Hand-over note after the customer visit

The customer is a specialist maker of racing drones. It sells ready-built aircraft through hobby dealers, who also stock the spares. It wants a five-inch FPV racing and freestyle quadcopter, flown through an on-board camera, at 1,500 a year.

What the pilots need:
- Racing class: 220 mm between diagonal motors, five-inch propellers.
- Each propeller lifts 13 N at 28,000 rpm, in full-throttle bursts of up to 3 s.
- A race draws 300 W on average and lasts 0.07 h on one pack.
- The pack is theirs: four cells, 14.8 V, 1,500 mAh, 0.18 kg, with an XT60 plug. It must hold in the hardest manoeuvre and change in under a minute without tools.
- Not over 350 g without the pack.
- To fit the dealers' carry case: 325 x 300 x 60 mm with propellers on and no pack.
- Camera view adjustable from 15 to 50 degrees upward.
- Analogue video on 5.8 GHz and control on 2.4 GHz, usable at 200 m in the open.
- It should fly on after striking a gate at 10 m/s. If the part carrying a motor does break, the pilot changes it at the field in 15 minutes with hand tools and no soldering.

Dealers' spares must fit: 19 mm cameras with two M2 threads a side, 6.7 mm apart; boards with M3 holes on a 30.5 mm square; motors with M3 feet on 16 and 19 mm; propellers for a 5 mm shaft.

It flies outdoors in dry weather, 0 to 35 °C, and lands in grass and dust.

The maker has a broad light-engineering shop for metal, sheet and plastics, with printing, moulding and electronics assembly. Outside suppliers provide castings, forgings, springs, textiles, finishing and catalogue parts.

# The design

## What the flight asks for

I estimate 303 g for the aircraft. With the 180 g pack that is 0.483 kg, or 4.7 N. Four propellers at 13 N give 52 N, so full throttle pulls about 11 g. The pack then loads its fastening with 0.18 x 9.81 x 11 = 19 N.

The power for one propeller follows from its disc. The ideal figure is 13^1.5 / √(2 x 1.225 x 0.0127) = 266 W. At an assumed 65% efficiency it becomes 409 W, which at 28,000 rpm is 0.14 N m.

A gate strike at 10 m/s carries 0.5 x 0.483 x 10² = 24 J. That, not thrust, is the hardest case for the arms.

## Keeping propellers out of the picture

On a square layout the motors stand 156 mm apart both ways, and the front propellers leave the camera a lane of 29 mm. I put the motors at 41 degrees instead, 166 mm apart across and 144 mm fore and aft. The lane grows to 39 mm, and front and rear propellers still pass 17 mm apart.

Straight radial arms would meet at the centre, where the pack's strap has to pass. I sweep them at 31.5 degrees to the cross axis, so that each pair meets about 21 mm ahead of or behind the centre.

## Arms that can be thrown away

A one-piece frame saves screws, but one broken arm then means moving all four motors and the electronics. I use four separate arms, 5 mm thick, clamped between two 2 mm plates. Two M3 screws hold each: one into a lock nut, one into a standoff. Left and right roots butt on the centre line, which helps stop an arm swinging. One outline, turned over, serves both sides. Slots at the tip take the motor's 16 or 19 mm screw pair.

Full thrust puts 13 x 72.5 = 943 N mm on the section through the outer screw. There (12 − 3.2) x 5² / 6 = 36.7 mm³, so the stress is 26 MPa.

The arms, clamping plates and camera cheeks are 3K twill carbon sheet. It routes from flat stock without tooling, which suits this volume. Phenolic laminate insulates, and at roughly 100 MPa bending strength it would carry the thrust. But it is flexible: at 7 GPa the tip would lift 13 x 67³ / (3 x 7,000 x 94) = 2 mm. Carbon, at an assumed 50 GPa, lifts 0.3 mm. An arm 4 mm thick would lift twice as far. Carbon's greater gain is crash strength, taken up in the check. At 1.6 g/cm³ against 1.4 it adds 7 g. It also conducts, so its cut edges must be rounded and sealed with epoxy before any wire crosses them. The roof stays phenolic so as not to shield the receiver.

## Where the pack goes

On top, the pack would load the frame through the standoffs. An assumed 100 g hit gives 177 N at 30 mm, or 5.3 N m of racking. Underneath, it bears straight on the bottom plate. A 20 mm hook-and-loop strap runs through the 5 mm gap between the plates. A 3 mm rubber pad grips the pack and, at rest, keeps it off the screw heads. But it is only 16 mm long, so a knock can tip the pack onto them; it must reach over both ends of the pack. The cost is that the pack meets the ground first. A dented pack can burn, so a tough skid must go under it in the strap; drop tests set its thickness.

## Four direct drives

A smaller motor geared 2:1 would spin at 56,000 rpm and put open gears in the dust. I drive directly, with a bought stator of 22 x 7 mm wound for 2,400 rpm/V, or 4 mN m per ampere. It gives 0.06 N m at 15 A and 0.14 N m at 35 A. The burst rating only just equals the need. The mean is easier: 75 W a motor is 18% of the burst's 409 W, and torque goes with power to the two-thirds, so it needs about 0.045 N m.

The base and bell cap are turned and milled from 7075 aluminium. Fourteen magnets are bonded in a mild-steel ring 1.3 mm thick, with a 0.2 mm air gap. Two 684 bearings sit in the base. The shaft slides in them, and an E-clip and shim under the lower one take the thrust. The clip turns in an 8 mm hole in the arm. Each bell is balanced with epoxy putty to G2.5.

The propeller has three blades, so each lifts 4.3 N; with two it would be 6.5 N. It is moulded in polycarbonate, in two hands. Clockwise rotors have left-hand threads and black nuts, so every nut tightens in use.

## Room for camera and boards

The camera turns on its own M2 threads between two upright cheeks. Over its travel it reaches 12.7 mm below the pivot and 11.0 mm above. Standoffs of 30 mm leave 3.3 mm to the deck and 3.0 mm to the level of the roof. A fixed wedge would be simpler but gives one angle each. A set screw in each second side thread runs in an arc slot and limits the tilt to 10 to 55 degrees. Wave washers and the pivot screws hold it by friction.

The lens reaches 11 mm ahead of its pivot. Cheeks that ended with the plates would leave it about 2 mm ahead of the frame's nose, first into a gate. So the cheeks reach 2 mm past it, for 1 g more. The price is that their edges show in the widest pictures, about 67 degrees off the lens's axis at 20 degrees of tilt.

One speed controller for all four motors lies under the flight controller, both on silicone grommets on the 30.5 mm square. Separate controllers on the arms would sit where the hits land. The transmitter and receiver hang under the top plate in the airstream. A moulded TPU mount on the rear standoffs holds the video antenna.

## Wires that survive a landing

Three wires run along each arm under a tape wrap. The 14 AWG battery leads pass between the rear standoffs, where a cable tie takes the plug's pull. The camera's wires arch to give slack for the tilt, and the transmitter's loop lets the top plate lift. Four motors at 35 A draw 140 A, against 55 A leads and the 60 A XT60 plug, so the flight controller is set to limit that to 3 s.

## Building and mending

The arms go between the plates first, then the motors, speed controller, flight controller, camera and top plate. Pad, tape, strap and propellers come last. To change an arm, the pilot takes off the pack, undoes two motor screws and two root screws, cuts the tape and draws the arm out. The motor stays wired. Holes of 7 mm in the bottom plate let a key reach the stack screws.

## Check against the brief

- 1,500 a year: not shown. Routing, turning and moulding suit it, but the shop's hours for 6,000 motors must be worked out.
- 220 mm between diagonal motors: met, √(166² + 144²) = 220 mm.
- Carry case: met, 293 x 271 x 50 mm against 325 x 300 x 60.
- Mass: met on the estimate of 303 g, to be weighed. The skid, the fuse, the bumpers, any widening of the arms and all other additions must fit in the 47 g left.
- 13 N at 28,000 rpm: to be tested. It needs a thrust coefficient of about 0.19, which is high for these blades, and the motor has no torque to spare. Falling short means more pitch and a taller stator. The propeller's life is also untried.
- 3 s bursts: to be tested. The speed controller relies on the airstream. The plug's heating at 140 A, over twice its rating, must be worked out.
- 0.07 h at 300 W: met only by using 21 of the pack's 22.2 Wh. With a fifth kept back it is 3.6 minutes, a miss. Will the customer fly a larger pack? 1,800 mAh would just cover 21 / 0.8 = 26.3 Wh, but its 36 g more raise the draw, so timed flights must set the size.
- Pack hold and change: to be tested. The strap needs no tools.
- Camera 15 to 50 degrees: met, 10 to 55. A hard knock can turn it, and a pole thinner than about 43 mm, met dead ahead, can still touch the lens between the cheeks. The pivots need more grip, and the cheeks more reach.
- Radio at 200 m: to be tested with the carbon parts fitted.
- Gate strike at 10 m/s: missed. At an assumed 500 MPa, a sideways blow at the motor breaks a carbon arm at about 500 x (5 x 9² / 6) / 47 = 720 N, where the 9 mm beam starts to widen. Phenolic, at 100 MPa, would break at 140 N, after taking under 1 J of the 24 J. Yet the carbon arm too takes under 2 J, so trials on a real gate must set its width and weight. That energy grows only in step with the width, so the motors need yielding bumpers too. The front root screws, 7.5 mm apart, could also crush the plates at up to 720 x 80 / 7.5 / (2 x 2 x 3) = 640 MPa and must move apart.
- Arm change in 15 minutes: no soldering needed; the time is to be tested.
- Dealers' spares: met for camera (19 and 6.7 mm), boards (30.5 mm), motors (16 or 19 mm) and propellers (5 mm). Each motor uses only two of its four foot screws; the gate trials must prove them enough, or the tip must take four.
- Dry weather, 0 to 35 °C, grass and dust: missed on landing, since the bare pack meets the ground first until its skid is worked out. The rest is to be tested. The bearing shields are the only seals.

Two more compromises remain. There is no fuse, so pulling the plug is the only isolation. A short can start a fire, so the red lead needs a fuse at the plug that opens on it yet carries 140 A for 3 s. The capacitor also stands in front of the spare GPS socket, and must move to free it.

These changes are not yet in the model below, and all four hold up its release.

1. Settle the pack with the customer.
2. Shape the skid, lengthen the pad and drop both with that pack.
3. Choose the fuse and short the leads behind it.
4. Respace the front root screws, add bumpers, fly the frame into a gate, and widen the arms as the breaks show.

design.py (build123d, millimetres) builds the pieces and their assembly, and ends with product, the parts list, where each made piece names the folder of its shop programs. Its other words: bodies: what moves as one, the first standing still; joins: how the copies of a body hold; joints: a tree, each at 0 in the pose drawn; holds_by: the pair that keeps a setting, or hand, or load; stops: copies that meet at the end of a range; cables: drawn only; order: each copy with the way it comes from, and how far; show: about six seconds of the product at work; in_place: wound, tied or threaded where it sits; yearly: how many are made in a year; spec: the ratings, loads, sizes and flows of such a product; drives: what moves each axis; tools: tool points with their payload; balances: it walks, flies, swims or balances; tolerances: datums, sizes and fits that matter, by piece. Part 1 of 2:

FILE: design.py
"""The nose points to -y, the aircraft's left to +x."""

from math import acos, atan2, cos, degrees, hypot, radians, sin, tan

from build123d import *


CARBON, PHENOLIC = "3K twill carbon sheet", "phenolic laminate"  # the roof is phenolic, so as not to shield the receiver
WHEELBASE, MOTOR_BEARING, ARM_SWEEP = 220, 41, 31.5
MOTOR_X, MOTOR_Y = WHEELBASE / 2 * cos(radians(MOTOR_BEARING)), WHEELBASE / 2 * sin(radians(MOTOR_BEARING))
PLATE, ARM_THICK, POST_LENGTH = 2, 5, 30
STRAP, STRAP_THICK, STRAP_GAP = 20, 1.5, 0.1  # standard 20 mm webbing
PAD, PAD_SIZE, PAD_CORNER = 3, (30, 16), 3  # under the bottom plate; it grips the pack and keeps it off the screw heads
Z_SEAT = 2 * STRAP_THICK + STRAP_GAP  # it stands on two layers of the strap
Z_BOTTOM = Z_SEAT + PAD
Z_ARM = Z_BOTTOM + PLATE
Z_MIDDLE = Z_ARM + ARM_THICK
Z_DECK = Z_MIDDLE + PLATE
Z_TOP = Z_DECK + POST_LENGTH
M3_CLEAR, M2_CLEAR = 3.2, 2.2
BEAM, ROOT, TAPER_FROM, TAPER_TO = 9, 12, 47, 70
NUT_AT, FRONT_POST_AT, REAR_POST_AT, LUG_END = 72.5, 80, 89, 66.8  # along the arm, from the motor
ROOT_GAP, ROOT_CUT, NOTCH_R = 0.1, 18, 8  # the roots butt on the centre line
CLIP_HOLE = 8  # the clip turns in it, wherever the motor sits in its slots
SHORT_SCREW, NUT_SCREW, POST_SCREW, STACK_SCREW = 8, 14, 16, 20  # M3 button heads
NUT, LOCK_COLLAR = 2.4, 1.6
STACK, SPARE_STACK = 30.5, 20  # standard 30.5 and 20 mm board patterns
KEY_HOLE, WAIST = 7, 15.5
POST_FLATS, POST_THREAD, POST_DRILL, POST_RING, POST_GROOVE = 5.5, 8, 11, 7, (0.6, 5.3)
TOP_HOLES, TOP_HOLE, TIE_SLOT, TIE_SLOT_AT = (-17.7, -24), 3.5, (4.8, 2.1), (3.3, 19.6)

# Camera: standard 19 mm micro size with M2 side threads
CAMERA, CAMERA_Y, CAMERA_Z, CAMERA_TILT, CAMERA_BACK = 19, -35.2, Z_DECK + 16, 20, 8.5
LENS, LENS_FRONT, GLASS = 12, 9.5, 7.5
LOCK_RING, LOCK_FLUTES = (12.8, 1.2), 24
CHEEK_X, CHEEK_FOOT, TAB, TOP_TAB_Y, FOOT_TAB_Y = (CAMERA + PLATE) / 2, 5.8, 4.2, -34, -38
SLOT_PLAY, SLOT_RELIEF, STOP_PLAY = 0.1, 1.2, 0.2
CHEEK_NIP = 0.04  # at each shoulder: the cheeks are taller than the standoffs, so the top plate clamps them
TILT_RANGE, STOP_D, STOP_R, STOP_ANGLE = (10, 55), 2, 6.7, -48  # a set screw in each second side thread runs in the cheek's arc slot
SIDE_THREAD, PIVOT_SCREW, STOP_SCREW, STOP_OUT, WAVE_WASHER = 4.5, 6, 5, 1.8, 0.5

# 2207 motor; heights from the arm's top face
FOOT_LONG, FOOT_SHORT, FOOT_TURN = 19, 16, 45  # standard 16 x 19 mm M3 motor foot
BASE_D, BASE_FOOT_D, BASE_HIGH, BASE_RIM = 27, 24, 3, 1.2
BASE_WINDOW, BASE_SPOKE, WIRE_GATE, WINDOW_R = (7, 11.2), 6, 6.6, 1.1
BEARING_BORE, BEARING_D, BEARING_WIDE, INNER_RING_D = 4, 9, 4, 5.6  # 684 ball bearing
SEAT_D, SHOULDER_D, TUBE_D, TUBE_STEP_D, TUBE_TOP = 8.995, 8, 10.95, 12.6, 13
STATOR_D, STATOR_HIGH, STATOR_BORE, STATOR_Z, SLOTS = 22, 7, 11, 5, 12
YOKE_D, TOOTH, SHOE, SHOE_DEEP, END_TURN = 13.8, 2.2, 4.4, 0.8, 1.5  # the teeth stay under 1.8 T
POLES, MAGNET_ARC, AIR_GAP, GLUE_LINE = 14, 19, 0.2, 0.03
BELL_D, RING_BORE, RING_Z, RING_TOP = 27.6, 25, 3.4, 13.2  # the ring carries the magnets' flux under 1.7 T
CAP_Z, CAP_ROOF, CAP_RIM, CAP_NECK, CAP_TOP = STATOR_Z + STATOR_HIGH, 14.4, 15.7, 17.6, 19.8
COMB_D, COMB_HIGH, MAGNET_NOTCH = RING_BORE - 0.2, 1, 4.2  # teeth under the cap's spigot space the magnets
PUTTY, PUTTY_ARC = (0.7, 1), 15  # size and place are found for each bell as it is balanced to G2.5
SPIGOT_D, CAP_RECESS, CAP_HUB, CAP_BORE = RING_BORE + 0.04, 23.2, 12, 5
SPOKES, SPOKE, CAP_WINDOW, SPOKE_SLOT, SPOKE_SLOT_AT = 3, 3.6, (6.2, CAP_RECESS / 2), (3.8, 1.6), 8.2
JOURNAL_D = BEARING_BORE - 0.004  # 4 g5: the bell slides into its bearings, and out once the clip is off
SHAFT_SEAT_D, COLLAR_D, COLLAR, LAND_D = CAP_BORE + 0.03, 6.5, 1, 5.2
SHAFT_END, SHAFT_TOP, THREAD_FROM, PROP_THREAD, PROP_PITCH = -2, 35.3, 25, 5, 0.8
SHAFT_HOLLOW = (2.5, 4)
SHIM, SHIM_D, CLIP, CLIP_D, CLIP_GROOVE, END_PLAY = 0.3, 5.6, 0.6, 7, 3.2, 0.05  # DIN 6799 groove
GROOVE_TOP, CLIP_SLOT = -SHIM - END_PLAY, CLIP + 0.05
LEAD_IN = 0.3

# Propeller, 5 inch, for a standard 5 mm shaft
HUB_D, HUB_HIGH, HUB_BORE, BLADES, DRAFT = 13, 7.5, 5.05, 3, 1  # the gate lies across the bore and is drilled out
HUB_POCKET_R, HUB_POCKET, HUB_POCKET_DEEP, HUB_POCKET_ARC = 4.5, 1.4, 4.5, 60
BLADE_EDGE, CAMBER = 0.8, 0.035  # blunt edges that fill in the mould
BLADE_FILLET = 1.5  # each blade blends into the hub all round, so that no notch stands at its root
BLADE = [  # radius; leading edge y, z; trailing edge y, z; depth
    (4.5, 2.8, 6.2, -2.8, 1.1, 3.0),
    (10, 5.2, 6.6, -5.0, 0.7, 2.5),
    (16, 7.7, 6.6, -7.3, 0.6, 1.9),
    (22, 9.4, 6.5, -9.3, 0.6, 1.6),
    (28, 10.0, 6.2, -10.2, 0.7, 1.4),
    (35, 9.2, 5.8, -9.3, 0.9, 1.3),
    (42, 7.7, 5.4, -7.6, 1.3, 1.25),
    (49, 6.1, 5.0, -6.3, 1.8, 1.25),
    (56, 4.5, 4.5, -5.2, 2.2, 1.2),
    (63.4, 2.8, 4.0, -4.0, 2.6, 1.2),
]
NOTCHES, NOTCH_D = [(52.3, -6.3), (56, -5.7), (59.7, -5.1)], 2.4
RIB, RIB_HIGH, RIB_RING, CUFF_R, SPINE_END = 0.6, 0.2, (14, 4), 20, 36  # on each blade's back: a ring, an arc across the root, a spine
NUT_FLANGE, NUT_FLATS, NUT_HIGH, NUT_THREAD, NUT_INSERT = 11.8, 8, 8.3, 5.8, (6, 0.5)

# Stack
BOARD, FOOT_SPACER = 1.6, 3
GROMMET_D, GROMMET_HOLE, GROMMET_BORE, GROMMET_SHORT, GROMMET_LONG = 6, 4, 3.1, 1.5, 3  # standard M3 board grommet; the long ends meet between the boards
Z_ESC = Z_DECK + FOOT_SPACER + GROMMET_SHORT
Z_FC = Z_ESC + BOARD + 2 * GROMMET_LONG
ESC_SIZE, ESC_CORNER, ESC_TAB_X, ESC_TAB = (38.5, 40), 2.5, -24, 18
MOTOR_PADS, MOTOR_PAD_Y, BATTERY_PAD = (2.2, 6.2, 10.2), 18.1, (-21, 5.8)
MOTOR_PAD_HOLE, BATTERY_PAD_HOLE = 1.3, 2.8
CAPACITOR_AT, CAPACITOR_D, CAPACITOR_HIGH, CAPACITOR_LEG, LEG_PITCH, LEG_HOLE = (-22.5, 1.5), 8, 11.5, 5, 3.5, 0.8
LEG_HOLES = [(CAPACITOR_AT[0], CAPACITOR_AT[1] + side * LEG_PITCH / 2) for side in (-1, 1)]
FC_SIZE, FC_CORNER = 36.5, 3
SOCKET_MOUTH, SOCKET_BACK, SOCKET_HIGH, PLUG_HEAD = 2.6, 1.7, 2.9, 1.8  # JST SH, 1 mm pitch
FC_SOCKETS = {  # ways, x, y, turn
    "esc": (7, -14.8, -7, -90),
    "gps": (6, -14.8, 4.5, -90),
    "lights": (5, -7, 14.8, 180),
    "uart": (4, 7.5, 14.8, 180),
    "camera": (3, -8, -14.8, 0),
    "video": (4, -0.5, -14.8, 0),
    "radio": (4, 7.5, -14.8, 0),
}
ESC_SOCKET = (7, 16, 0.5, 90)
USB_AT = (15.2, 1, 90)

# Radios, hung under the top plate in the airstream; the +y end of each board is left free of its can
MODULE_BOARD, MODULE_TAPE, MODULE_END = 1, 0.5, 4.5
VTX, VTX_Y = (16, 20, 2.4), -22
RECEIVER, RECEIVER_Y = (10, 10, 2), 0
RF_SOCKET, RF_PLUG, RF_BARREL = (1.5, 0.7), (2, 1.2), (1.2, 3)  # standard MHF4; the plug passes through the antenna mount
TOWER, TOWER_AT = (3, 3, 4), (-3, 3)  # the receiver's antenna stands in the open bay, 11 mm clear of the stack

# Tail
MOUNT_GRIP, ANTENNA_GRIP, MOUNT_MOUTH = 0.1, 0.4, 0.5  # by so much the TPU, Shore 85A, is stretched on standoffs and on the antenna; their lead-in
MOUNT_HIGH, MOUNT_RING, MOUNT_WEB, MOUNT_TUBE, MOUNT_FRONT, MOUNT_BACK = 9, 9, 5, 7.4, 3, 6.3
ANTENNA_DROP, ANTENNA_BEND, SLEEVE_D, SLEEVE_ARC, WHIP_D, WHIP_ARC = 4.8, 43, 4.4, 17, 2.6, 36.5
ANTENNA_AXIS = Plane((0, 0, -ANTENNA_DROP), x_dir=(1, 0, 0), z_dir=(0, 1, 0))
XT60, XT60_AT, XT60_DROOP, XT60_PITCH, XT60_SLEEVE = (15.6, 16.5, 8), (0, 49, Z_DECK + 4), 15, 7.2, 9  # standard XT60 male plug
LEAD_BEND, LEAD_HEADROOM = 10.5, 0.8
TIE, TIE_THICK, TIE_HEAD, TIE_SLANT = 2.5, 1, (3.4, 4.2, 4.4), 45  # a cable tie binds both leads to the left rear standoff and takes the plug's pull
LEAD_D, WIRE_D, WIRE_PITCH, SIGNAL_D, COAX_D = 3.4, 1.8, 2, 0.8, 1.1

# The strap runs from its sewn tail round these bends (x, z, radius; + is anticlockwise) to its tip
STRAP_TIP_R, BUCKLE_BAR = 11, 2.9
Z_UPPER_RUN, Z_LOWER_RUN = Z_ARM + STRAP_THICK / 2, Z_SEAT - STRAP_THICK / 2
Z_TAIL, ROLL_R = Z_UPPER_RUN + STRAP_THICK + STRAP_GAP, 1.5 * STRAP_THICK
BUCKLE_INNER, BUCKLE_OUTER = (-28.3, Z_UPPER_RUN + ROLL_R), (-38.5, Z_ARM + 1.5)
STRAP_RUN = [
    (-16, Z_TAIL, 0),
    (-22, Z_TAIL + 3, -3),
    (*BUCKLE_INNER, ROLL_R),
    (15.5, Z_UPPER_RUN + 3, 3),
    (23, Z_LOWER_RUN + 4.2, -4.2),
    (-29, Z_LOWER_RUN + 4, -4),
    (-42, 6.5, 7.8),
    (-46, STRAP_THICK / 2 + 6.7, 6.7),
    (30, STRAP_THICK / 2, 0),
]
TAPE, TAPE_FROM, TAPE_WAIST, TAPE_TO = 0.3, 47, 56, 66
STITCH_ROWS, STITCHES, STITCH_D = (-19.3, -21.3), 7, 0.6
WIRE_SLEEVE, WIRE_SLEEVE_AT = (9.5, 7.4, 2.9), 14.2

UP = (Align.CENTER, Align.CENTER, Align.MIN)
DOWN = (Align.CENTER, Align.CENTER, Align.MAX)


def on_arm(inward, aside=0.0):
    """A point of the rear left arm in plan: so far in from the motor, and so far aft of the arm's middle."""
    c, s = cos(radians(ARM_SWEEP)), sin(radians(ARM_SWEEP))
    return MOTOR_X - inward * c - aside * s, MOTOR_Y - inward * s + aside * c


def in_arm(x, y):
    """A point of the plan in the arm's own coordinates."""
    point = Vector(x - MOTOR_X, y - MOTOR_Y).rotate(Axis.Z, -ARM_SWEEP)
    return point.X, point.Y


def root_edge(x, side):
    """Where an edge of the arm's root crosses x."""
    return x, on_arm((MOTOR_X - x - side * ROOT / 2 * sin(radians(ARM_SWEEP))) / cos(radians(ARM_SWEEP)), side * ROOT / 2)[1]


def spot(place, *point):
    return tuple((place * Pos(*point)).position)


def both_sides(x, y):
    return [(x, y), (-x, y)]


def four_ways(x, y):
    return [(x, y), (-x, y), (-x, -y), (x, -y)]


def outline(corners):
    """A face through corners (x, y, radius)."""
    face = Face(Wire.make_polygon([c[:2] for c in corners]))
    for x, y, radius in corners:
        if radius:
            face = face.fillet_2d(radius, [face.vertices().sort_by_distance((x, y, 0))[0]])
    return face if face.normal_at().Z > 0 else -face


def symmetric(half):
    return outline(half + [(-x, y, r) for x, y, r in reversed(half) if x])


NUTS = four_ways(*on_arm(NUT_AT))
REAR_POST_X, REAR_POST_Y = on_arm(REAR_POST_AT)
POSTS = both_sides(on_arm(FRONT_POST_AT)[0], -on_arm(FRONT_POST_AT)[1]) + both_sides(REAR_POST_X, REAR_POST_Y)
Z_LEAD, RED_LANE = Z_FC - LEAD_HEADROOM - LEAD_D / 2, REAR_POST_X - (POST_FLATS + LEAD_D) / 2
LEAD_LANES = {1: RED_LANE, -1: RED_LANE - LEAD_D - 0.2}  # side by side against a flat of the left standoff
STACK_HOLES = four_ways(STACK / 2, STACK / 2)
SPARE_HOLES = four_ways(SPARE_STACK / 2, SPARE_STACK / 2)
FOOT_HOLES = [tuple(Vector(d / 2, 0).rotate(Axis.Z, FOOT_TURN + 90 * k))[:2] for k, d in enumerate((FOOT_LONG, FOOT_SHORT) * 2)]
SIDE_HOLES = [(0, 0), (STOP_R * cos(radians(STOP_ANGLE)), STOP_R * sin(radians(STOP_ANGLE)))]
ARM_HOLES = [(-inward, 0) for inward in (NUT_AT, FRONT_POST_AT, REAR_POST_AT)]


def slot_reliefs(y):
    """The eight small holes that clear the corners of both cheek slots at y."""
    return [(x + dx, y + dy) for x in (CHEEK_X, -CHEEK_X) for dx, dy in four_ways((PLATE + SLOT_PLAY) / 2, (TAB + SLOT_PLAY) / 2 - 0.5)]


def cheek_slots(y):
    with BuildSketch() as slots:
        with Locations(*both_sides(CHEEK_X, y)):
            Rectangle(PLATE + SLOT_PLAY, TAB + SLOT_PLAY)
    return slots.sketch


def arm_outline():
    horns = [(-3.1, BEAM / 2, 8), (11.6, 16.3, 0.5), (16.9, 14, 0.5), (16.7, 11.2, 0.5), (7, -0.4, 4), (11.9, -6.4, 0.5), (12.2, -9.8, 0.5), (7.1, -11.7, 0.5)]
    lobe = [(0.3, -6.8, 5), (-7.4, -12.6, 3.6), (-13.4, -BEAM / 2, 4)]
    cut_x = root_edge(0, -1)[0] + (ROOT_CUT - root_edge(0, -1)[1]) / sin(radians(ARM_SWEEP)) * cos(radians(ARM_SWEEP))
    root = [(*in_arm(cut_x, ROOT_CUT), 2), (*in_arm(ROOT_GAP / 2, ROOT_CUT), 1), (*in_arm(ROOT_GAP / 2, root_edge(2.2, 1)[1]), 0), (*in_arm(*root_edge(2.2, 1)), NOTCH_R - 1)]
    taper = [(-TAPER_FROM, -BEAM / 2, 0), (-TAPER_TO, -ROOT / 2, 0)]
    return outline(horns + lobe + taper + root + [(x, -y, r) for x, y, r in reversed(taper)])


def make_arm():
    with BuildPart() as arm:
        extrude(arm_outline(), ARM_THICK)
        Hole(CLIP_HOLE / 2)
        with Locations(*ARM_HOLES):
            Hole(M3_CLEAR / 2)
        with BuildSketch():  # slots, so that the arm takes the motor either way up
            with PolarLocations((FOOT_LONG + FOOT_SHORT) / 4, 2, FOOT_TURN):
                SlotCenterToCenter((FOOT_LONG - FOOT_SHORT) / 2, M3_CLEAR + 0.1)
        extrude(amount=ARM_THICK, mode=Mode.SUBTRACT)
    return arm.part


def clamp_outline(lobe, tabs):
    """The outline that bottom and middle plate share: four lugs over the arm roots, and a lobe round each stack screw."""
    edge = STACK / 2 + lobe
    lug = [(*on_arm(LUG_END + 1.2, ROOT / 2), 1.5), (*on_arm(LUG_END - 0.3), 12), (*on_arm(LUG_END + 1.2, -ROOT / 2), 1.5), (*root_edge(WAIST - 0.6, -1), 2)]
    side = [(edge, STACK / 2 + lobe / 2, lobe - 0.5), (edge, STACK / 2 - lobe / 2, lobe - 0.5), (WAIST, STACK / 2 - lobe - 1, 3)]
    rear = lug + side
    front = [(x, -y, r) for x, y, r in reversed(rear)]
    if tabs:
        outer, inner = CHEEK_X + CHEEK_FOOT / 2, CHEEK_X - CHEEK_FOOT / 2
        front += [(outer, -root_edge(outer, 1)[1], 1.2), (outer, -42.5, 1.5), (inner, -42.5, 1.5), (inner, -root_edge(inner, 1)[1], 1.2)]
    return symmetric([(*root_edge(0, 1), NOTCH_R)] + rear + front + [(0, -root_edge(0, 1)[1], NOTCH_R)])


def bottom_outline():
    return clamp_outline(5.5, False)


def middle_outline():
    return clamp_outline(3.8, True)


def make_bottom_plate():
    with BuildPart() as plate:
        extrude(bottom_outline(), PLATE)
        with Locations(*NUTS, *POSTS, *SPARE_HOLES):
            Hole(M3_CLEAR / 2)
        with Locations(*STACK_HOLES):  # a key reaches the stack screws through these
            Hole(KEY_HOLE / 2)
    return plate.part


def pad_outline():
    return outline([(x, y, PAD_CORNER) for x, y in four_ways(PAD_SIZE[0] / 2, PAD_SIZE[1] / 2)])


def make_battery_pad():
    with BuildPart() as pad:
        extrude(pad_outline(), PAD)
    return pad.part


def make_middle_plate():
    with BuildPart() as plate:
        extrude(middle_outline(), PLATE)
        with Locations(*NUTS, *POSTS, *SPARE_HOLES, *STACK_HOLES):
            Hole(M3_CLEAR / 2)
        extrude(cheek_slots(FOOT_TAB_Y), PLATE, mode=Mode.SUBTRACT)
        with Locations(*slot_reliefs(FOOT_TAB_Y)):
            Hole(SLOT_RELIEF / 2)
    return plate.part


def top_outline():
    nose = [(6.6, -34, 6), (7.6, -43.2, 0.4), (12.8, -44.4, 0.4), (13.3, -37.5, 8), (20.2, -29.8, 4)]
    waist = [(4.5, -13.5, 27), (4.4, 11, 40)]
    tail = [(11.4, 26.2, 4), (6.6, 31.7, 7), (6, 37.2, 0.3), (2.6, 35.7, 0.3), (3.3, 30.3, 2.8)]
    return symmetric(nose + waist + tail)


def make_top_plate():
    with BuildPart() as plate:
        extrude(top_outline(), PLATE)
        with Locations(*POSTS):
            Hole(M3_CLEAR / 2)
        with Locations(*[(0, y) for y in TOP_HOLES]):
            Hole(TOP_HOLE / 2)
        with BuildSketch():
            with Locations(*both_sides(*TIE_SLOT_AT)):
                SlotOverall(*TIE_SLOT, rotation=90)
        extrude(amount=PLATE, mode=Mode.SUBTRACT)
        extrude(cheek_slots(TOP_TAB_Y), PLATE, mode=Mode.SUBTRACT)
        with Locations(*slot_reliefs(TOP_TAB_Y)):
            Hole(SLOT_RELIEF / 2)
    return plate.part


def cheek_outline():
    """Drawn about the camera's pivot: x is the aircraft's y, and y its z."""

    def tab(y, z, way):
        """A tab with a relief each side, so that the shoulders seat."""
        half = [(TAB / 2 + 1.3, 0, 0), (TAB / 2 + 1.3, -0.7, 0.6), (TAB / 2, -0.7, 0.6), (TAB / 2, PLATE - 0.1, 0.4)]
        return [(y + way * u, z + way * v, r) for u, v, r in half + [(-u, v, r) for u, v, r in reversed(half)]]

    top, foot = Z_TOP + CHEEK_NIP, Z_DECK - CHEEK_NIP
    back, nose = -28, CAMERA_Y - hypot(LENS_FRONT, LENS / 2) - 2  # the cheeks meet a gate before the lens does, at every tilt
    corners = [(back, top, 1), *tab(TOP_TAB_Y, top, 1), (-42, top, 0.5), (nose, CAMERA_Z + 3, 3), (nose, CAMERA_Z - 5, 3), (-42.4, foot, 0.3), *tab(FOOT_TAB_Y, foot, -1), (back, foot, 1)]
    return outline([(y - CAMERA_Y, z - CAMERA_Z, r) for y, z, r in corners])


def tilt_slot():
    with BuildSketch() as slot:
        SlotArc(CenterArc((0, 0), STOP_R, STOP_ANGLE - TILT_RANGE[1], TILT_RANGE[1] - TILT_RANGE[0], mode=Mode.PRIVATE), STOP_D + STOP_PLAY)
    return slot.sketch


def make_cheek():
    with BuildPart() as cheek:
        extrude(cheek_outline(), PLATE)
        Hole(M2_CLEAR / 2)
        extrude(tilt_slot(), PLATE, mode=Mode.SUBTRACT)
    return cheek.part


def turned(profile):
    """The half section (radius, height) of a round piece."""
    return Plane.XZ * Face(Wire.make_polygon(profile))


def make_standoff():
    with BuildPart() as post:
        with BuildSketch():
            RegularPolygon(POST_FLATS / 2, 6, major_radius=False)
        extrude(amount=POST_LENGTH)
        with BuildSketch(Plane.XY.offset(POST_LENGTH - POST_RING)):
            Circle(POST_FLATS)
            Circle(POST_GROOVE[1] / 2, mode=Mode.SUBTRACT)
        extrude(amount=POST_GROOVE[0], mode=Mode.SUBTRACT)
        with Locations(Plane.XY.offset(POST_LENGTH), Plane(origin=(0, 0, 0), z_dir=(0, 0, -1))):
            Hole(1.5, POST_THREAD)
            Hole(1.25, POST_DRILL)
    return post.part


def windows(radii, spoke, count, turn, corner):
    """The openings between straight spokes."""
    with BuildSketch() as sketch:
        Circle(radii[1])
        Circle(radii[0], mode=Mode.SUBTRACT)
        with PolarLocations(0, count, turn):
            Rectangle(2 * radii[1], spoke, align=(Align.MIN, Align.CENTER), mode=Mode.SUBTRACT)
        fillet(sketch.vertices(), corner)
    return sketch.sketch


def base_windows():
    return windows(BASE_WINDOW, BASE_SPOKE, 4, FOOT_TURN, WINDOW_R)


def cap_windows():
    return windows(CAP_WINDOW, SPOKE, SPOKES, 0, WINDOW_R + 0.5)


def make_motor_base():
    seat, tube, upper = SEAT_D / 2, TUBE_D / 2, TUBE_TOP - BEARING_WIDE
    outside = [(BASE_FOOT_D / 2, 0), (BASE_D / 2, BASE_HIGH - BASE_RIM), (BASE_D / 2, BASE_HIGH), (TUBE_STEP_D / 2, BASE_HIGH), (TUBE_STEP_D / 2, STATOR_Z), (tube, STATOR_Z), (tube, TUBE_TOP - LEAD_IN), (tube - LEAD_IN, TUBE_TOP)]
    inside = [(seat + LEAD_IN, TUBE_TOP), (seat, TUBE_TOP - LEAD_IN), (seat, upper), (SHOULDER_D / 2, upper), (SHOULDER_D / 2, BEARING_WIDE), (seat, BEARING_WIDE), (seat, LEAD_IN), (seat + LEAD_IN, 0)]
    with BuildPart() as base:
        revolve(turned(outside + inside), Axis.Z)
        extrude(base_windows(), BASE_HIGH, mode=Mode.SUBTRACT)
        with Locations((-BASE_D / 2, 0)):  # the leads leave here
            Box(BASE_D - sum(BASE_WINDOW), WIRE_GATE, BASE_HIGH, align=UP, mode=Mode.SUBTRACT)
        with Locations(*FOOT_HOLES):
            Cylinder(1.5, BASE_HIGH, align=UP, mode=Mode.SUBTRACT)
    return base.part


def make_stator():
    with BuildPart() as stator:
        with BuildSketch(Plane.XY.offset(STATOR_Z)):
            Circle(YOKE_D / 2)
            with PolarLocations(0, SLOTS):
                Rectangle(STATOR_D / 2, TOOTH, align=(Align.MIN, Align.CENTER))
            with PolarLocations(STATOR_D / 2, SLOTS):
                Rectangle(2 * SHOE_DEEP, SHOE)
            Circle(STATOR_D / 2, mode=Mode.INTERSECT)
            Circle(STATOR_BORE / 2, mode=Mode.SUBTRACT)
        extrude(amount=STATOR_HIGH)
    return stator.part


def make_winding():
    inner, outer, middle = YOKE_D / 2 + 0.2, STATOR_D / 2 - SHOE_DEEP - 0.1, STATOR_Z + STATOR_HIGH / 2
    with BuildPart() as coil:
        for radius, wide, end in ((inner, 3.3, END_TURN - 0.4), (outer, 4.4, END_TURN)):
            with BuildSketch(Plane.YZ.offset(radius)):
                with Locations((0, middle)):
                    RectangleRounded(wide, STATOR_HIGH + 2 * end, 0.42 * wide)
        loft()
        with Locations((0, 0, middle)):
            Box(STATOR_D, TOOTH, STATOR_HIGH, mode=Mode.SUBTRACT)
    with BuildPart() as winding:
        with PolarLocations(0, SLOTS):
            add(coil.part)
        with BuildSketch(Plane.XY.offset(STATOR_Z - END_TURN)):  # the links from coil to coil
            Circle(inner + 1)
            Circle(inner + 0.3, mode=Mode.SUBTRACT)
        extrude(amount=0.8)
    return winding.part


def make_ring(outside, bore, high):
    with BuildPart() as ring:
        Cylinder(outside / 2, high, align=UP)
        Hole(bore / 2)
    return ring.part


def make_bell_cap():
    bore, spigot, rim, hub = CAP_BORE / 2, SPIGOT_D / 2, BELL_D / 2, CAP_HUB / 2
    comb, tips = COMB_D / 2, CAP_Z - COMB_HIGH
    outside = [(comb - 0.2, tips), (comb, tips + 0.2), (comb, CAP_Z), (spigot, CAP_Z + LEAD_IN), (spigot, RING_TOP), (rim, RING_TOP), (rim, CAP_RIM - LEAD_IN), (rim - LEAD_IN, CAP_RIM), (CAP_WINDOW[1], CAP_RIM), (hub, CAP_NECK), (hub, CAP_TOP)]
    inside = [(bore, CAP_TOP), (bore, CAP_ROOF), (CAP_RECESS / 2, CAP_ROOF), (CAP_RECESS / 2, tips)]
    with BuildPart() as cap:
        revolve(turned(outside + inside), Axis.Z)
        extrude(cap_windows(), CAP_TOP, mode=Mode.SUBTRACT)
        with BuildSketch():
            with PolarLocations(CAP_RECESS / 2, POLES):
                Rectangle(BELL_D - CAP_RECESS, MAGNET_NOTCH)
        extrude(amount=CAP_Z, mode=Mode.SUBTRACT)
        with BuildSketch():
            with PolarLocations(SPOKE_SLOT_AT, SPOKES):
                SlotOverall(*SPOKE_SLOT)
        extrude(amount=CAP_TOP, mode=Mode.SUBTRACT)
    return cap.part


def make_flux_ring():
    with BuildPart() as ring:
        with Locations((0, 0, RING_Z)):
            Cylinder(BELL_D / 2, RING_TOP - RING_Z, align=UP)
        Hole(RING_BORE / 2)
    return ring.part


def make_magnet():
    inner, outer = STATOR_D / 2 + AIR_GAP, RING_BORE / 2 - GLUE_LINE
    with BuildPart() as magnet:
        with BuildSketch(Plane.XZ):
            with Locations((inner, STATOR_Z)):
                Rectangle(outer - inner, STATOR_HIGH, align=Align.MIN)
        revolve(axis=Axis.Z, revolution_arc=MAGNET_ARC)
    return magnet.part


def make_putty():
    """A dab in the skirt of the flux ring, under the magnets."""
    with BuildPart() as putty:
        with BuildSketch(Plane.XZ):
            with Locations((RING_BORE / 2 - PUTTY[0], RING_Z + LEAD_IN)):
                Rectangle(*PUTTY, align=Align.MIN)
        revolve(axis=Axis.Z, revolution_arc=PUTTY_ARC)
    return putty.part


def make_shaft():
    journal, seat, thread, groove = JOURNAL_D / 2, SHAFT_SEAT_D / 2, PROP_THREAD / 2, CLIP_GROOVE / 2
    groove_end, collar = GROOVE_TOP - CLIP_SLOT, CAP_ROOF - COLLAR
    lower = [(0, SHAFT_END), (journal - LEAD_IN, SHAFT_END), (journal, SHAFT_END + LEAD_IN), (journal, groove_end), (groove, groove_end), (groove, GROOVE_TOP), (journal, GROOVE_TOP), (journal, TUBE_TOP)]
    middle = [(LAND_D / 2, TUBE_TOP), (LAND_D / 2, collar), (COLLAR_D / 2, collar), (COLLAR_D / 2, CAP_ROOF), (seat, CAP_ROOF), (seat, CAP_TOP - 2 * LEAD_IN), (thread, CAP_TOP - LEAD_IN)]
    with BuildPart() as shaft:
        revolve(turned(lower + middle + [(thread, SHAFT_TOP - 0.6), (thread - 0.6, SHAFT_TOP), (0, SHAFT_TOP)]), Axis.Z)
        with Locations((0, 0, SHAFT_TOP)):
            Hole(SHAFT_HOLLOW[0] / 2, SHAFT_HOLLOW[1])
    return shaft.part


def make_clip():
    with BuildPart() as clip:
        with BuildSketch():
            Circle(CLIP_D / 2)
            Circle(CLIP_GROOVE / 2, mode=Mode.SUBTRACT)
            Polygon((0, -1.2), (CLIP_D / 2, -1.9), (CLIP_D / 2, 1.9), (0, 1.2), align=None, mode=Mode.SUBTRACT)
        extrude(amount=CLIP)
    return clip.part


def camber_line(row, hand, share):
    """The point of a blade section's middle line, at a share of the chord from the leading edge."""
    radius, lead_y, lead_z, trail_y, trail_z, _ = row
    arch = 4 * share * (1 - share) * CAMBER * (lead_y - trail_y)
    return Vector(radius, hand * (lead_y + share * (trail_y - lead_y)), lead_z + share * (trail_z - lead_z) + arch)


def blade_section(row, hand, lift=0.0):
    fullness = {0: 0, 0.1: 0.6, 0.3: 1, 0.6: 0.85, 1: 0}
    back, face = ([camber_line(row, hand, s) + (0, 0, lift + side * (BLADE_EDGE + f * (row[5] - BLADE_EDGE)) / 2) for s, f in fullness.items()] for side in (1, -1))
    curves = [Edge.make_spline(points, parameters=list(fullness)) for points in (back, face)]
    return Face(Wire([curves[0], Edge.make_line(back[-1], face[-1]), curves[1], Edge.make_line(face[0], back[0])]))


def blade_ribs(hand):
    """The raised lines on a blade's back."""
    with BuildPart() as ribs:
        with BuildSketch():
            with Locations((RIB_RING[0], 0)):
                Circle((RIB_RING[1] + RIB) / 2)
                Circle((RIB_RING[1] - RIB) / 2, mode=Mode.SUBTRACT)
            SlotArc(CenterArc((0, 0), CUFF_R, -20, 40, mode=Mode.PRIVATE), RIB)
            SlotCenterPoint(((CUFF_R + SPINE_END) / 2, 0), (SPINE_END, 0), RIB)
        extrude(amount=HUB_HIGH)
        loft([blade_section(row, hand, RIB_HIGH) for row in BLADE], mode=Mode.INTERSECT)
    return ribs.part


def make_propeller(hand=1):
    """hand: 1 turns anticlockwise seen from above, -1 clockwise."""
    over = 2 * BLADE_FILLET  # the hub starts this much too tall, so that the fillets run out through its faces
    end = HUB_D / 2 - (HUB_HIGH / 2 + over) * sin(radians(DRAFT))
    with BuildPart() as blade:
        loft([blade_section(row, hand) for row in BLADE])
        add(blade_ribs(hand))
        with Locations(*[(x, hand * y) for x, y in NOTCHES]):
            Cylinder(NOTCH_D / 2, HUB_HIGH, align=UP, mode=Mode.SUBTRACT)
    with BuildPart() as propeller:
        revolve(turned([(0, -over), (-end, -over), (-HUB_D / 2, HUB_HIGH / 2), (-end, HUB_HIGH + over), (0, HUB_HIGH + over)]), Axis.Z)
        with PolarLocations(0, BLADES):
            add(blade.part)
        fillet(propeller.edges(Select.NEW), BLADE_FILLET)
        split(bisect_by=Plane.XY, keep=Keep.TOP)
        split(bisect_by=Plane.XY.offset(HUB_HIGH), keep=Keep.BOTTOM)
        Cone(HUB_BORE / 2 + HUB_HIGH * sin(radians(0.6)), HUB_BORE / 2, HUB_HIGH, align=UP, mode=Mode.SUBTRACT)
        for k in range(BLADES):
            with BuildSketch():
                SlotArc(CenterArc((0, 0), HUB_POCKET_R, (k + 0.5) * 360 / BLADES - HUB_POCKET_ARC / 2, HUB_POCKET_ARC, mode=Mode.PRIVATE), HUB_POCKET)
            extrude(amount=HUB_POCKET_DEEP, taper=DRAFT, mode=Mode.SUBTRACT)
    return propeller.part


def make_clockwise_propeller():
    return make_propeller(-1)


def make_prop_nut():
    with BuildPart() as nut:
        with BuildSketch():
            RegularPolygon(NUT_FLATS / 2, 6, major_radius=False)
        extrude(amount=NUT_THREAD)
        revolve(turned([(0, 0), (NUT_FLANGE / 2, 0), (NUT_FLANGE / 2, 1), (3.9, 2.2), (3.9, NUT_HIGH - 0.8), (3.3, NUT_HIGH), (0, NUT_HIGH)]), Axis.Z)
        with Locations((0, 0, NUT_HIGH)):
            CounterBoreHole(PROP_THREAD / 2, NUT_INSERT[0] / 2, NUT_INSERT[1])
    return nut.part


def make_button_screw(length):
    with BuildPart() as screw:
        with BuildSketch(Plane.XZ):
            with BuildLine():
                Polyline((1.15, 1.65), (0, 1.65), (0, -length), (1.15, -length), (1.5, 0.35 - length), (1.5, 0), (2.85, 0), (2.85, 0.25))
                RadiusArc((2.85, 0.25), (1.15, 1.65), -3)
            make_face()
        revolve(axis=Axis.Z)
        with BuildSketch(Plane.XY.offset(1.65)):
            RegularPolygon(0.99, 6, major_radius=False)
        extrude(amount=-1.1, mode=Mode.SUBTRACT)
    return screw.part


def make_camera_screw():
    with BuildPart() as screw:
        revolve(turned([(0, -PIVOT_SCREW), (0.75, -PIVOT_SCREW), (1, 0.25 - PIVOT_SCREW), (1, 0), (2, 0), (2, 0.7), (1.7, 1.25), (1.2, 1.6), (0, 1.6)]), Axis.Z)
        with Locations((0, 0, 1.6)):
            Box(2, 0.5, 1, align=DOWN, mode=Mode.SUBTRACT)
            Box(0.5, 2, 1, align=DOWN, mode=Mode.SUBTRACT)
    return screw.part


def make_stop_screw():
    with BuildPart() as screw:
        revolve(turned([(0, -STOP_SCREW), (0.75, -STOP_SCREW), (STOP_D / 2, 0.25 - STOP_SCREW), (STOP_D / 2, 0), (0, 0)]), Axis.Z)
        with BuildSketch():
            RegularPolygon(0.45, 6, major_radius=False)
        extrude(amount=-1.5, mode=Mode.SUBTRACT)
    return screw.part


def make_nut(high, collar=0.0):
    with BuildPart() as nut:
        with BuildSketch():
            RegularPolygon(5.5 / 2, 6, major_radius=False)
        extrude(amount=high)
        revolve(turned([(0, 0), (2.7, 0), (3.3, 0.35), (3.3, high - 0.35), (2.7, high), (0, high)]), Axis.Z, mode=Mode.INTERSECT)
        if collar:
            revolve(turned([(0, high), (2.6, high), (2.6, high + collar - 0.4), (2.2, high + collar), (0, high + collar)]), Axis.Z)
        Hole(1.5)
    return nut.part


def esc_outline():
    x, y = ESC_SIZE[0] / 2, ESC_SIZE[1] / 2
    half = [(x, y, ESC_CORNER), (-x, y, ESC_CORNER), (-x, ESC_TAB / 2, 1), (ESC_TAB_X, ESC_TAB / 2, 1)]
    return outline(half + [(u, -v, r) for u, v, r in reversed(half)])


def fc_outline():
    return outline([(x, y, FC_CORNER) for x, y in four_ways(FC_SIZE / 2, FC_SIZE / 2)])


def make_speed_controller():
    with BuildPart() as board:
        extrude(esc_outline(), BOARD)
        with Locations(*STACK_HOLES):
            Hole(GROMMET_HOLE / 2)
        with Locations(*LEG_HOLES):
            Hole(LEG_HOLE / 2)
        with Locations(*[place for x in MOTOR_PADS for place in four_ways(x, MOTOR_PAD_Y)]):
            Hole(MOTOR_PAD_HOLE / 2)
        with Locations(BATTERY_PAD, (BATTERY_PAD[0], -BATTERY_PAD[1])):
            Hole(BATTERY_PAD_HOLE / 2)
    return board.part


def make_flight_controller():
    with BuildPart() as board:
        extrude(fc_outline(), BOARD)
        with Locations(*STACK_HOLES):
            Hole(GROMMET_HOLE / 2)
    return board.part


def make_grommet():
    """Its groove, for the board, begins at z = 0; the long end points up."""
    bore, neck, flange, top = GROMMET_BORE / 2, GROMMET_HOLE / 2, GROMMET_D / 2, BOARD + GROMMET_LONG
    short_end = [(bore, -GROMMET_SHORT), (flange - 0.5, -GROMMET_SHORT), (flange, 0.5 - GROMMET_SHORT), (flange, 0), (neck, 0)]
    with BuildPart() as grommet:
        revolve(turned(short_end + [(neck, BOARD), (flange, BOARD), (flange, top), (bore, top)]), Axis.Z)
    return grommet.part


def make_capacitor():
    radius, foot, top = CAPACITOR_D / 2, CAPACITOR_LEG, CAPACITOR_LEG + CAPACITOR_HIGH
    with BuildPart() as capacitor:
        crimp = [(radius, foot + 0.4), (radius, foot + 1.4), (radius - 0.4, foot + 2), (radius, foot + 2.6)]
        revolve(turned([(0, foot), (radius - 0.4, foot), *crimp, (radius, top - 0.5), (radius - 0.5, top), (radius - 1, top), (radius - 1, top - 0.4), (0, top - 0.4)]), Axis.Z)
        with Locations((0, LEG_PITCH / 2, foot), (0, -LEG_PITCH / 2, foot)):
            Cylinder(LEG_HOLE / 2 - 0.05, foot + BOARD + 0.6, align=DOWN)
    return capacitor.part


def make_socket(ways):
    with BuildPart() as socket:
        with Locations((0, (SOCKET_BACK - SOCKET_MOUTH) / 2)):
            Box(ways + 2, SOCKET_BACK + SOCKET_MOUTH, SOCKET_HIGH, align=UP)
        with Locations((0, -SOCKET_MOUTH, 0.5)):
            Box(ways + 0.7, 6.2, 1.9, align=UP, mode=Mode.SUBTRACT)
        with Locations((0, SOCKET_BACK)), GridLocations(1, 1, ways, 1):
            Box(0.25, 1.4, 0.5, align=UP)
    return socket.part


def make_plug(ways):
    with BuildPart() as plug:
        with Locations((0, -SOCKET_MOUTH, 0.52)):
            Box(ways + 0.74, 3, 1.86, align=(Align.CENTER, Align.MIN, Align.MIN))
        with Locations((0, -SOCKET_MOUTH, 0.2)):
            Box(ways + 1.6, PLUG_HEAD, 2.6, align=(Align.CENTER, Align.MAX, Align.MIN))
    return plug.part


def make_usb_socket():
    shell = [(-2.7, 0, 0.2), (2.7, 0, 0.2), (3.75, 1, 0.3), (3.75, 2.5, 0.5), (-3.75, 2.5, 0.5), (-3.75, 1, 0.3)]
    mouth = [(-2.55, 0.3, 0), (2.55, 0.3, 0), (3.45, 1.1, 0), (3.45, 2.2, 0), (-3.45, 2.2, 0), (-3.45, 1.1, 0)]
    with BuildPart() as socket:  # standard micro USB B receptacle
        extrude(Plane.XZ.offset(-1.7) * outline(shell), 5.3)
        extrude(Plane.XZ * outline(mouth), 3.6, mode=Mode.SUBTRACT)
        with Locations((0, -1, 1.3)):
            Box(5, 3.6, 0.6, align=UP)
        with Locations(*[(x, -1.8, 2.1) for x in (-2.2, 2.2)]):
            Box(0.7, 1.2, 1, align=UP, mode=Mode.SUBTRACT)
    return socket.part


AERIAL_SOCKET = Pos(0, (VTX[1] - MODULE_END) / 2, MODULE_BOARD)


def make_module(size):
    """A small radio board with its shield can."""
    with BuildPart() as module:
        Box(size[0], size[1], MODULE_BOARD, align=UP)
        with Locations((0, (1 - MODULE_END) / 2)):
            Box(size[0] - 2, size[1] - MODULE_END - 1, size[2], align=UP)
    return module.part


def make_transmitter():
    with BuildPart() as transmitter:
        add(make_module(VTX))
        with Locations(AERIAL_SOCKET):
            Cylinder(RF_SOCKET[0] / 2, RF_SOCKET[1], align=UP)
    return transmitter.part


def make_receiver():
    with BuildPart() as receiver:
        add(make_module(RECEIVER))
        with Locations((*TOWER_AT, MODULE_BOARD)):
            Box(*TOWER, align=UP)
    return receiver.part


def make_module_tape(wide, long):
    with BuildPart() as tape:
        Box(wide, long, MODULE_TAPE, align=UP)
    return tape.part


def make_aerial_plug():
    """Its cable leaves toward +y."""
    with BuildPart() as plug:
        Cylinder(RF_PLUG[0] / 2, RF_PLUG[1], align=UP)
        with Locations((0, 0, 0.1)):
            Box(RF_BARREL[0], RF_BARREL[1], RF_PLUG[1] - 0.1, align=(Align.CENTER, Align.MIN, Align.MIN))
        Cylinder(RF_SOCKET[0] / 2 - 0.01, RF_SOCKET[1] + 0.1, align=UP, mode=Mode.SUBTRACT)
    return plug.part


def make_camera():
    with BuildPart() as camera:
        with BuildSketch(Plane.XZ.offset(-1.5)):
            RectangleRounded(CAMERA - 0.6, CAMERA, 3)
        extrude(amount=1.5 - CAMERA_BACK)
        barrel = [(8.8, 1.5), (6.4, -3.5), (5.2, -3.5), (5.2, -5.8), (LENS / 2, -6.3), (LENS / 2, 0.4 - LENS_FRONT), (LENS / 2 - 0.4, -LENS_FRONT), (GLASS / 2 + 0.5, -LENS_FRONT), (GLASS / 2, 0.6 - LENS_FRONT), (GLASS / 2, 1.5 - LENS_FRONT)]
        revolve(Face(Wire.make_polygon([(0, 1.5), *barrel, (0, 1.5 - LENS_FRONT)])), Axis.Y)
        with BuildSketch(Plane.XZ.offset(3.5)):  # the lens's fluted lock ring
            Circle(LOCK_RING[0] / 2)
            with PolarLocations(LOCK_RING[0] / 2, LOCK_FLUTES):
                Circle(0.4, mode=Mode.SUBTRACT)
        extrude(amount=LOCK_RING[1])
        with BuildSketch(Plane.YZ):
            with Locations(*SIDE_HOLES):
                Circle(2.2)
        extrude(amount=CAMERA / 2, both=True)
        with BuildSketch(Plane.YZ.offset(CAMERA / 2 - SIDE_THREAD), Plane.YZ.offset(-CAMERA / 2)):
            with Locations(*SIDE_HOLES):
                Circle(1)
        extrude(amount=SIDE_THREAD, mode=Mode.SUBTRACT)
    return camera.part


def make_lens_glass():
    with BuildPart() as glass:
        with BuildSketch():
            with BuildLine():
                Polyline((0, 0.2 - LENS_FRONT), (0, 1.5 - LENS_FRONT), (GLASS / 2, 1.5 - LENS_FRONT), (GLASS / 2, 0.9 - LENS_FRONT))
                TangentArc((0, 0.2 - LENS_FRONT), (GLASS / 2, 0.9 - LENS_FRONT), tangent=(1, 0))
            make_face()
        revolve(axis=Axis.Y)
    return glass.part


def antenna_seat():
    """The bore that grips the antenna's sleeve, and the way out for its cable."""
    grip = (SLEEVE_D - ANTENNA_GRIP) / 2
    with BuildPart() as seat:
        revolve(turned([(0, -MOUNT_FRONT), (1.4, -MOUNT_FRONT), (1.45, -1), (grip, -1), (grip, MOUNT_BACK - MOUNT_MOUTH), (grip + MOUNT_MOUTH, MOUNT_BACK), (0, MOUNT_BACK)]), Axis.Z)
    return ANTENNA_AXIS * seat.part


def post_holes():
    """Tight on the rear standoffs."""
    with BuildPart() as holes:
        with BuildSketch(Plane.XY.offset(MOUNT_MOUTH - MOUNT_HIGH)) as seats:
            with Locations(*both_sides(REAR_POST_X, 0)):
                RegularPolygon((POST_FLATS - MOUNT_GRIP) / 2, 6, major_radius=False, rotation=30)
        extrude(amount=MOUNT_HIGH - MOUNT_MOUTH)
        extrude(seats.sketch, -MOUNT_MOUTH, taper=-30)
    return holes.part


def make_antenna_mount():
    with BuildPart() as mount:
        with BuildSketch(Plane.XY.offset(-ANTENNA_DROP)) as plan:
            with Locations(*both_sides(REAR_POST_X, 0)):
                Circle(MOUNT_RING / 2)
            Rectangle(2 * REAR_POST_X, MOUNT_WEB)
        extrude(amount=ANTENNA_DROP, taper=DRAFT)
        extrude(plan.sketch, ANTENNA_DROP - MOUNT_HIGH, taper=DRAFT)
        with BuildSketch(ANTENNA_AXIS.offset(-MOUNT_FRONT)):
            Circle(MOUNT_TUBE / 2)
        extrude(amount=MOUNT_FRONT + MOUNT_BACK)
        add(antenna_seat(), mode=Mode.SUBTRACT)
        add(post_holes(), mode=Mode.SUBTRACT)
    return mount.part


def make_antenna():
    """Straight in its mount, then bent upward."""
    bend, mouth = Axis((0, -ANTENNA_BEND, MOUNT_BACK), (1, 0, 0)), Plane.XY.offset(MOUNT_BACK)

    def section(d, angle):
        return Face(Wire.make_circle(d / 2, mouth)).rotate(bend, angle)

    sleeve, step, whip = section(SLEEVE_D, 0), section(SLEEVE_D, SLEEVE_ARC), section(WHIP_D, SLEEVE_ARC + 3)
    with BuildPart() as antenna:
        extrude(sleeve, -MOUNT_BACK - 1)
        revolve(sleeve, bend, SLEEVE_ARC)
        loft([step, whip])
        revolve(whip, bend, WHIP_ARC - SLEEVE_ARC - 3)
    return antenna.part


def xt60_section(wall):
    x, z = XT60[0] / 2 - wall, XT60[2] / 2 - wall
    half = [(x, z, 0.4), (2.6 - x, z, 0.4), (-x, z - 2.6, 0.4)]
    return outline(half + [(u, -v, r) for u, v, r in reversed(half)])


def make_battery_plug():
    with BuildPart() as plug:
        extrude(Plane.XZ * xt60_section(0), -XT60[1])
        extrude(Plane.XZ.offset(-XT60[1]) * xt60_section(0.7), 8, mode=Mode.SUBTRACT)
        with Locations((1, 3.3, XT60[2] / 2), (1, 3.3, -XT60[2] / 2)):  # finger grips
            Box(10.5, 5.5, 0.8, mode=Mode.SUBTRACT)
        with BuildSketch(Plane.XZ.offset(8 - XT60[1])):
            with Locations(*both_sides(XT60_PITCH / 2, 0)):
                Circle(1.75)
        extrude(amount=-7)
    return plug.part


def make_lead_sleeve():
    with BuildPart() as sleeve:
        revolve(turned([(LEAD_D / 2 - 0.02, 0), (2.6, 0), (2.5, 3), (2.15, 5), (2.15, XT60_SLEEVE), (LEAD_D / 2 - 0.02, XT60_SLEEVE)]), Axis.Z)
    return sleeve.part


def make_battery_lead(side=1):
    """From its pad over the speed controller and between the rear standoffs to the plug. side: 1 is plus, -1 minus."""
    x, y, lane = BATTERY_PAD[0], -side * BATTERY_PAD[1], LEAD_LANES[side]
    low, high, tied = Z_ESC + BOARD + LEAD_D / 2, Z_LEAD, REAR_POST_Y + 4
    mouth, end = (spot(PLUG_AT, side * XT60_PITCH / 2, along, 0) for along in (-XT60_SLEEVE, 0))
    with BuildPart() as lead:
        with BuildLine() as run:
            Line((x - 2, y, low), (x + 1.5, y, low))
            Spline((x + 1.5, y, low), (lane - LEAD_BEND, y, high), tangents=[(1, 0, 0), (1, 0, 0)])
            TangentArc((lane - LEAD_BEND, y, high), (lane, y + LEAD_BEND, high), tangent=(1, 0, 0))
            Line((lane, y + LEAD_BEND, high), (lane, tied, high))
            Spline((lane, tied, high), mouth, tangents=[(0, 1, 0), Vector(end) - Vector(mouth)])
            Line(mouth, end)
        with BuildSketch(Plane.YZ.offset(x - 2)):
            with Locations((y, low)):
                Circle(LEAD_D / 2)
        sweep(path=run.wire())
    return lead.part

def make_lead_tie():
    """It lies aslant round both leads and the standoff that they cross; its origin is on the standoff's axis."""
    stretch, flat, end = 1 / cos(radians(TIE_SLANT)), POST_FLATS / 2, LEAD_LANES[-1] - LEAD_D / 2 - REAR_POST_X
    lead, corner = LEAD_D / 2 * stretch + TIE / 2, flat / cos(radians(30)) * stretch

    def loop(out):
        half = [(flat + out, corner / 2 + TIE / 2 + 0.6 * out, out), (0, corner + TIE / 2 + 1.3 * out, out), (-flat - 0.3 * out, lead + out, 0), (end - out, lead + out, LEAD_D / 2 + out)]
        return outline(half + [(u, -v, r) for u, v, r in reversed(half)])

    with BuildPart() as tie:
        extrude(loop(TIE_THICK), TIE / 2, both=True)
        with Locations((flat, 0)):
            Box(*TIE_HEAD, align=(Align.MIN, Align.CENTER, Align.CENTER))
        extrude(loop(0), TIE, both=True, mode=Mode.SUBTRACT)
    return tie.part


def strap_straights():
    """The straight stretches of the strap's middle line, from bend to bend: start, end and heading."""
    straights = []
    for (x0, z0, r0), (x1, z1, r1) in zip(STRAP_RUN, STRAP_RUN[1:]):
        heading = atan2(z1 - z0, x1 - x0) + acos((r1 - r0) / hypot(x1 - x0, z1 - z0)) - radians(90)
        straights.append(((x0 + r0 * sin(heading), z0 - r0 * cos(heading)), (x1 + r1 * sin(heading), z1 - r1 * cos(heading)), heading))
    return straights


def make_strap():
    straights, tip = strap_straights(), STRAP_RUN[-1][0]
    with BuildPart() as strap:
        with BuildLine(Plane.XZ) as run:
            for start, end, _ in straights:
                Line(start, end)
            for (_, end, heading), (start, _, _) in zip(straights, straights[1:]):
                TangentArc(end, start, tangent=(cos(heading), sin(heading)))
        with BuildSketch(Plane((STRAP_RUN[0][0], 0, STRAP_RUN[0][1]), x_dir=(0, 1, 0), z_dir=(-1, 0, 0))):
            Rectangle(STRAP, STRAP_THICK)
        sweep(path=run.wire())
        with BuildSketch():
            with Locations((tip, 0)):
                Rectangle(2 * STRAP_TIP_R - 6, STRAP + 2)
            with Locations((tip - STRAP_TIP_R, 0)):
                Circle(STRAP_TIP_R, mode=Mode.SUBTRACT)
        extrude(amount=STRAP_THICK, mode=Mode.SUBTRACT)
    return strap.part


def make_stitch_row():
    pitch = (STRAP - 2) / STITCHES
    with BuildPart() as row:
        Box(STITCH_D / 2, STRAP - 3, STITCH_D / 4, align=UP)
        with BuildSketch():
            with GridLocations(1, pitch, 1, STITCHES):
                SlotOverall(pitch - STITCH_D, STITCH_D, rotation=90)
        extrude(amount=STITCH_D / 2)
    return row.part


def make_buckle():
    span = hypot(BUCKLE_INNER[0] - BUCKLE_OUTER[0], BUCKLE_INNER[1] - BUCKLE_OUTER[1])
    with BuildPart() as buckle:
        with BuildSketch(Plane.XZ.offset(STRAP / 2 + 0.4), Plane.XZ.offset(-STRAP / 2 - 2.6)):
            with Locations((-span / 2, 0)):
                SlotCenterToCenter(span, BUCKLE_BAR + 1)
        extrude(amount=2.2)
        fillet(buckle.edges().filter_by(Plane.XZ), 0.8)
        with Locations((0, 0), (-span, 0)):
            Cylinder(BUCKLE_BAR / 2, STRAP + 2, rotation=(90, 0, 0))
    return buckle.part


def tape_section(inward, crown, rise, out):
    """Round the arm and its three wires, so far in from the motor."""
    side = BEAM / 2 + (ROOT - BEAM) / 2 * (inward - TAPER_FROM) / (TAPER_TO - TAPER_FROM) + out
    half = [(side, -out, 0), (side, ARM_THICK + 0.6, 1), (crown + out, ARM_THICK + rise + out, 1)]
    return Plane.YZ.offset(-inward) * symmetric(half)


def make_tape():
    sections = [(TAPE_FROM, 3.2, WIRE_D + 0.3), (TAPE_WAIST, 3.3, WIRE_D + 0.5), (TAPE_TO, 4.5, PLATE + WIRE_D)]
    with BuildPart() as tape:
        loft([tape_section(*section, TAPE) for section in sections])
        loft([tape_section(*section, 0) for section in sections], mode=Mode.SUBTRACT)
    return tape.part


def make_wire_sleeve():
    length, wide, high = WIRE_SLEEVE
    with BuildPart() as sleeve:
        with BuildSketch(Plane.YZ.offset(-WIRE_SLEEVE_AT)):
            with Locations((0, high / 2)):
                RectangleRounded(wide, high, 1.2)
                RectangleRounded(wide - 0.8, high - 0.7, 0.9, mode=Mode.SUBTRACT)
        extrude(amount=-length)
    return sleeve.part


# Rotors in the order of their copies: side, end, hand (1: anticlockwise), angle of a blade, angle of a spoke
ROTORS = {
    "rear left": (1, 1, 1, 65, 35),
    "rear right": (-1, 1, -1, 6.5, 87),
    "front right": (-1, -1, 1, 72, 70),
    "front left": (1, -1, -1, 9, 12),
}


def at(x, y, z, turn=0.0):
    return Location((x, y, z), (0, 0, turn))


def arm_frame(side, end, z):
    """On a motor's axis, with x pointing out along its arm."""
    return at(side * MOTOR_X, end * MOTOR_Y, z, degrees(atan2(end * sin(radians(ARM_SWEEP)), side * cos(radians(ARM_SWEEP)))))


OVER = Rot(180, 0, 0)
ARMS = [arm_frame(s, e, Z_ARM) if s == e else arm_frame(s, e, Z_MIDDLE) * OVER for s, e, *_ in ROTORS.values()]
ARM_TOPS = [arm_frame(s, e, Z_MIDDLE) for s, e, *_ in ROTORS.values()]
MOTOR_SCREWS = [top * Pos(*hole, -ARM_THICK) * OVER for top, (s, e, *_) in zip(ARM_TOPS, ROTORS.values()) for hole in FOOT_HOLES[s != e :: 2]]
BELLS = [at(s * MOTOR_X, e * MOTOR_Y, Z_MIDDLE, spoke) for s, e, _, _, spoke in ROTORS.values()]
PROPS = [at(s * MOTOR_X, e * MOTOR_Y, Z_MIDDLE + CAP_TOP, blade) for s, e, _, blade, _ in ROTORS.values()]
CAMERA_AT = Location((0, CAMERA_Y, CAMERA_Z), (-CAMERA_TILT, 0, 0))
ANTENNA_AT = Pos(0, REAR_POST_Y, Z_TOP) * Location(ANTENNA_AXIS)
PLUG_AT = Location(XT60_AT, (-XT60_DROOP, 0, 0))
VTX_AT, RECEIVER_AT = (Pos(0, y, Z_TOP - MODULE_TAPE) * Rot(0, 180, 0) for y in (VTX_Y, RECEIVER_Y))
AERIAL_PLUG_AT = VTX_AT * AERIAL_SOCKET
SOCKETS = {name: at(x, y, Z_FC + BOARD, turn) for name, (_, x, y, turn) in FC_SOCKETS.items()}
SOCKETS["signal"] = at(*ESC_SOCKET[1:3], Z_ESC + BOARD, ESC_SOCKET[3])

if __name__ == "__main__":
    arm, cheek, standoff, tape, wire_sleeve = make_arm(), make_cheek(), make_standoff(), make_tape(), make_wire_sleeve()
    base, stator, winding, cap, flux_ring, magnet = make_motor_base(), make_stator(), make_winding(), make_bell_cap(), make_flux_ring(), make_magnet()
    shaft, clip, shim, prop_nut = make_shaft(), make_clip(), make_ring(SHIM_D, BEARING_BORE + 0.1, SHIM), make_prop_nut()
    outer_ring, inner_ring = make_ring(BEARING_D, INNER_RING_D + 0.4, BEARING_WIDE), make_ring(INNER_RING_D, BEARING_BORE, BEARING_WIDE)
    propeller, clockwise_propeller = make_propeller(), make_clockwise_propeller()
    short_screw, nut_screw, post_screw, stack_screw = (make_button_screw(n) for n in (SHORT_SCREW, NUT_SCREW, POST_SCREW, STACK_SCREW))
    lock_nut, stack_nut, camera_screw, lead_sleeve = make_nut(NUT, LOCK_COLLAR), make_nut(NUT), make_camera_screw(), make_lead_sleeve()
    foot_spacer, grommet, putty, stitch_row = make_nut(FOOT_SPACER), make_grommet(), make_putty(), make_stitch_row()
    socket, plug = {n: make_socket(n) for n in (3, 4, 5, 6, 7)}, {n: make_plug(n) for n in (3, 4, 7)}
    stop_screw, wave_washer = make_stop_screw(), make_ring(5, M2_CLEAR, WAVE_WASHER)
    pivots = [Pos(side * (CHEEK_X + PLATE / 2), CAMERA_Y, CAMERA_Z) * Rot(0, side * 90, 0) for side in (1, -1)]
    bearing_places = [top * Pos(0, 0, z) for top in ARM_TOPS for z in (0, TUBE_TOP - BEARING_WIDE)]
    buckle_lean = degrees(atan2(BUCKLE_INNER[1] - BUCKLE_OUTER[1], BUCKLE_INNER[0] - BUCKLE_OUTER[0]))
    assembly = Compound(children=[
        at(0, 0, Z_BOTTOM) * make_bottom_plate(),  # Bottom plate-1
        at(0, 0, Z_SEAT) * make_battery_pad(),  # Battery pad-1
        *[place * arm for place in ARMS],  # Arm
        at(0, 0, Z_MIDDLE) * make_middle_plate(),  # Middle plate-1
        at(0, 0, Z_TOP) * make_top_plate(),  # Top plate-1
        *[Location(Plane.YZ.offset(x - PLATE / 2)) * Pos(CAMERA_Y, CAMERA_Z) * cheek for x in (CHEEK_X, -CHEEK_X)],  # Camera cheek
        *[at(x, y, Z_DECK, 30) * standoff for x, y in POSTS],  # Standoff
        *[at(x, y, Z_BOTTOM) * OVER * nut_screw for x, y in NUTS],  # Arm screw
        *[at(x, y, Z_DECK) * lock_nut for x, y in NUTS],  # Arm lock nut
        *[at(x, y, Z_BOTTOM) * OVER * post_screw for x, y in POSTS],  # Standoff screw with thread lock
        *[at(x, y, Z_TOP + PLATE) * short_screw for x, y in POSTS],  # Top screw with thread lock
        *[place * base for place in ARM_TOPS],  # Motor base
        *[place * short_screw for place in MOTOR_SCREWS],  # Motor screw with thread lock
        *[place * stator for place in ARM_TOPS],  # Motor stator
        *[place * winding for place in ARM_TOPS],  # Stator winding
        *[place * outer_ring for place in bearing_places],  # Bearing outer ring
        *[place * inner_ring for place in bearing_places],  # Bearing inner ring
        *[place * cap for place in BELLS],  # Bell cap
        *[place * flux_ring for place in BELLS],  # Rotor flux ring
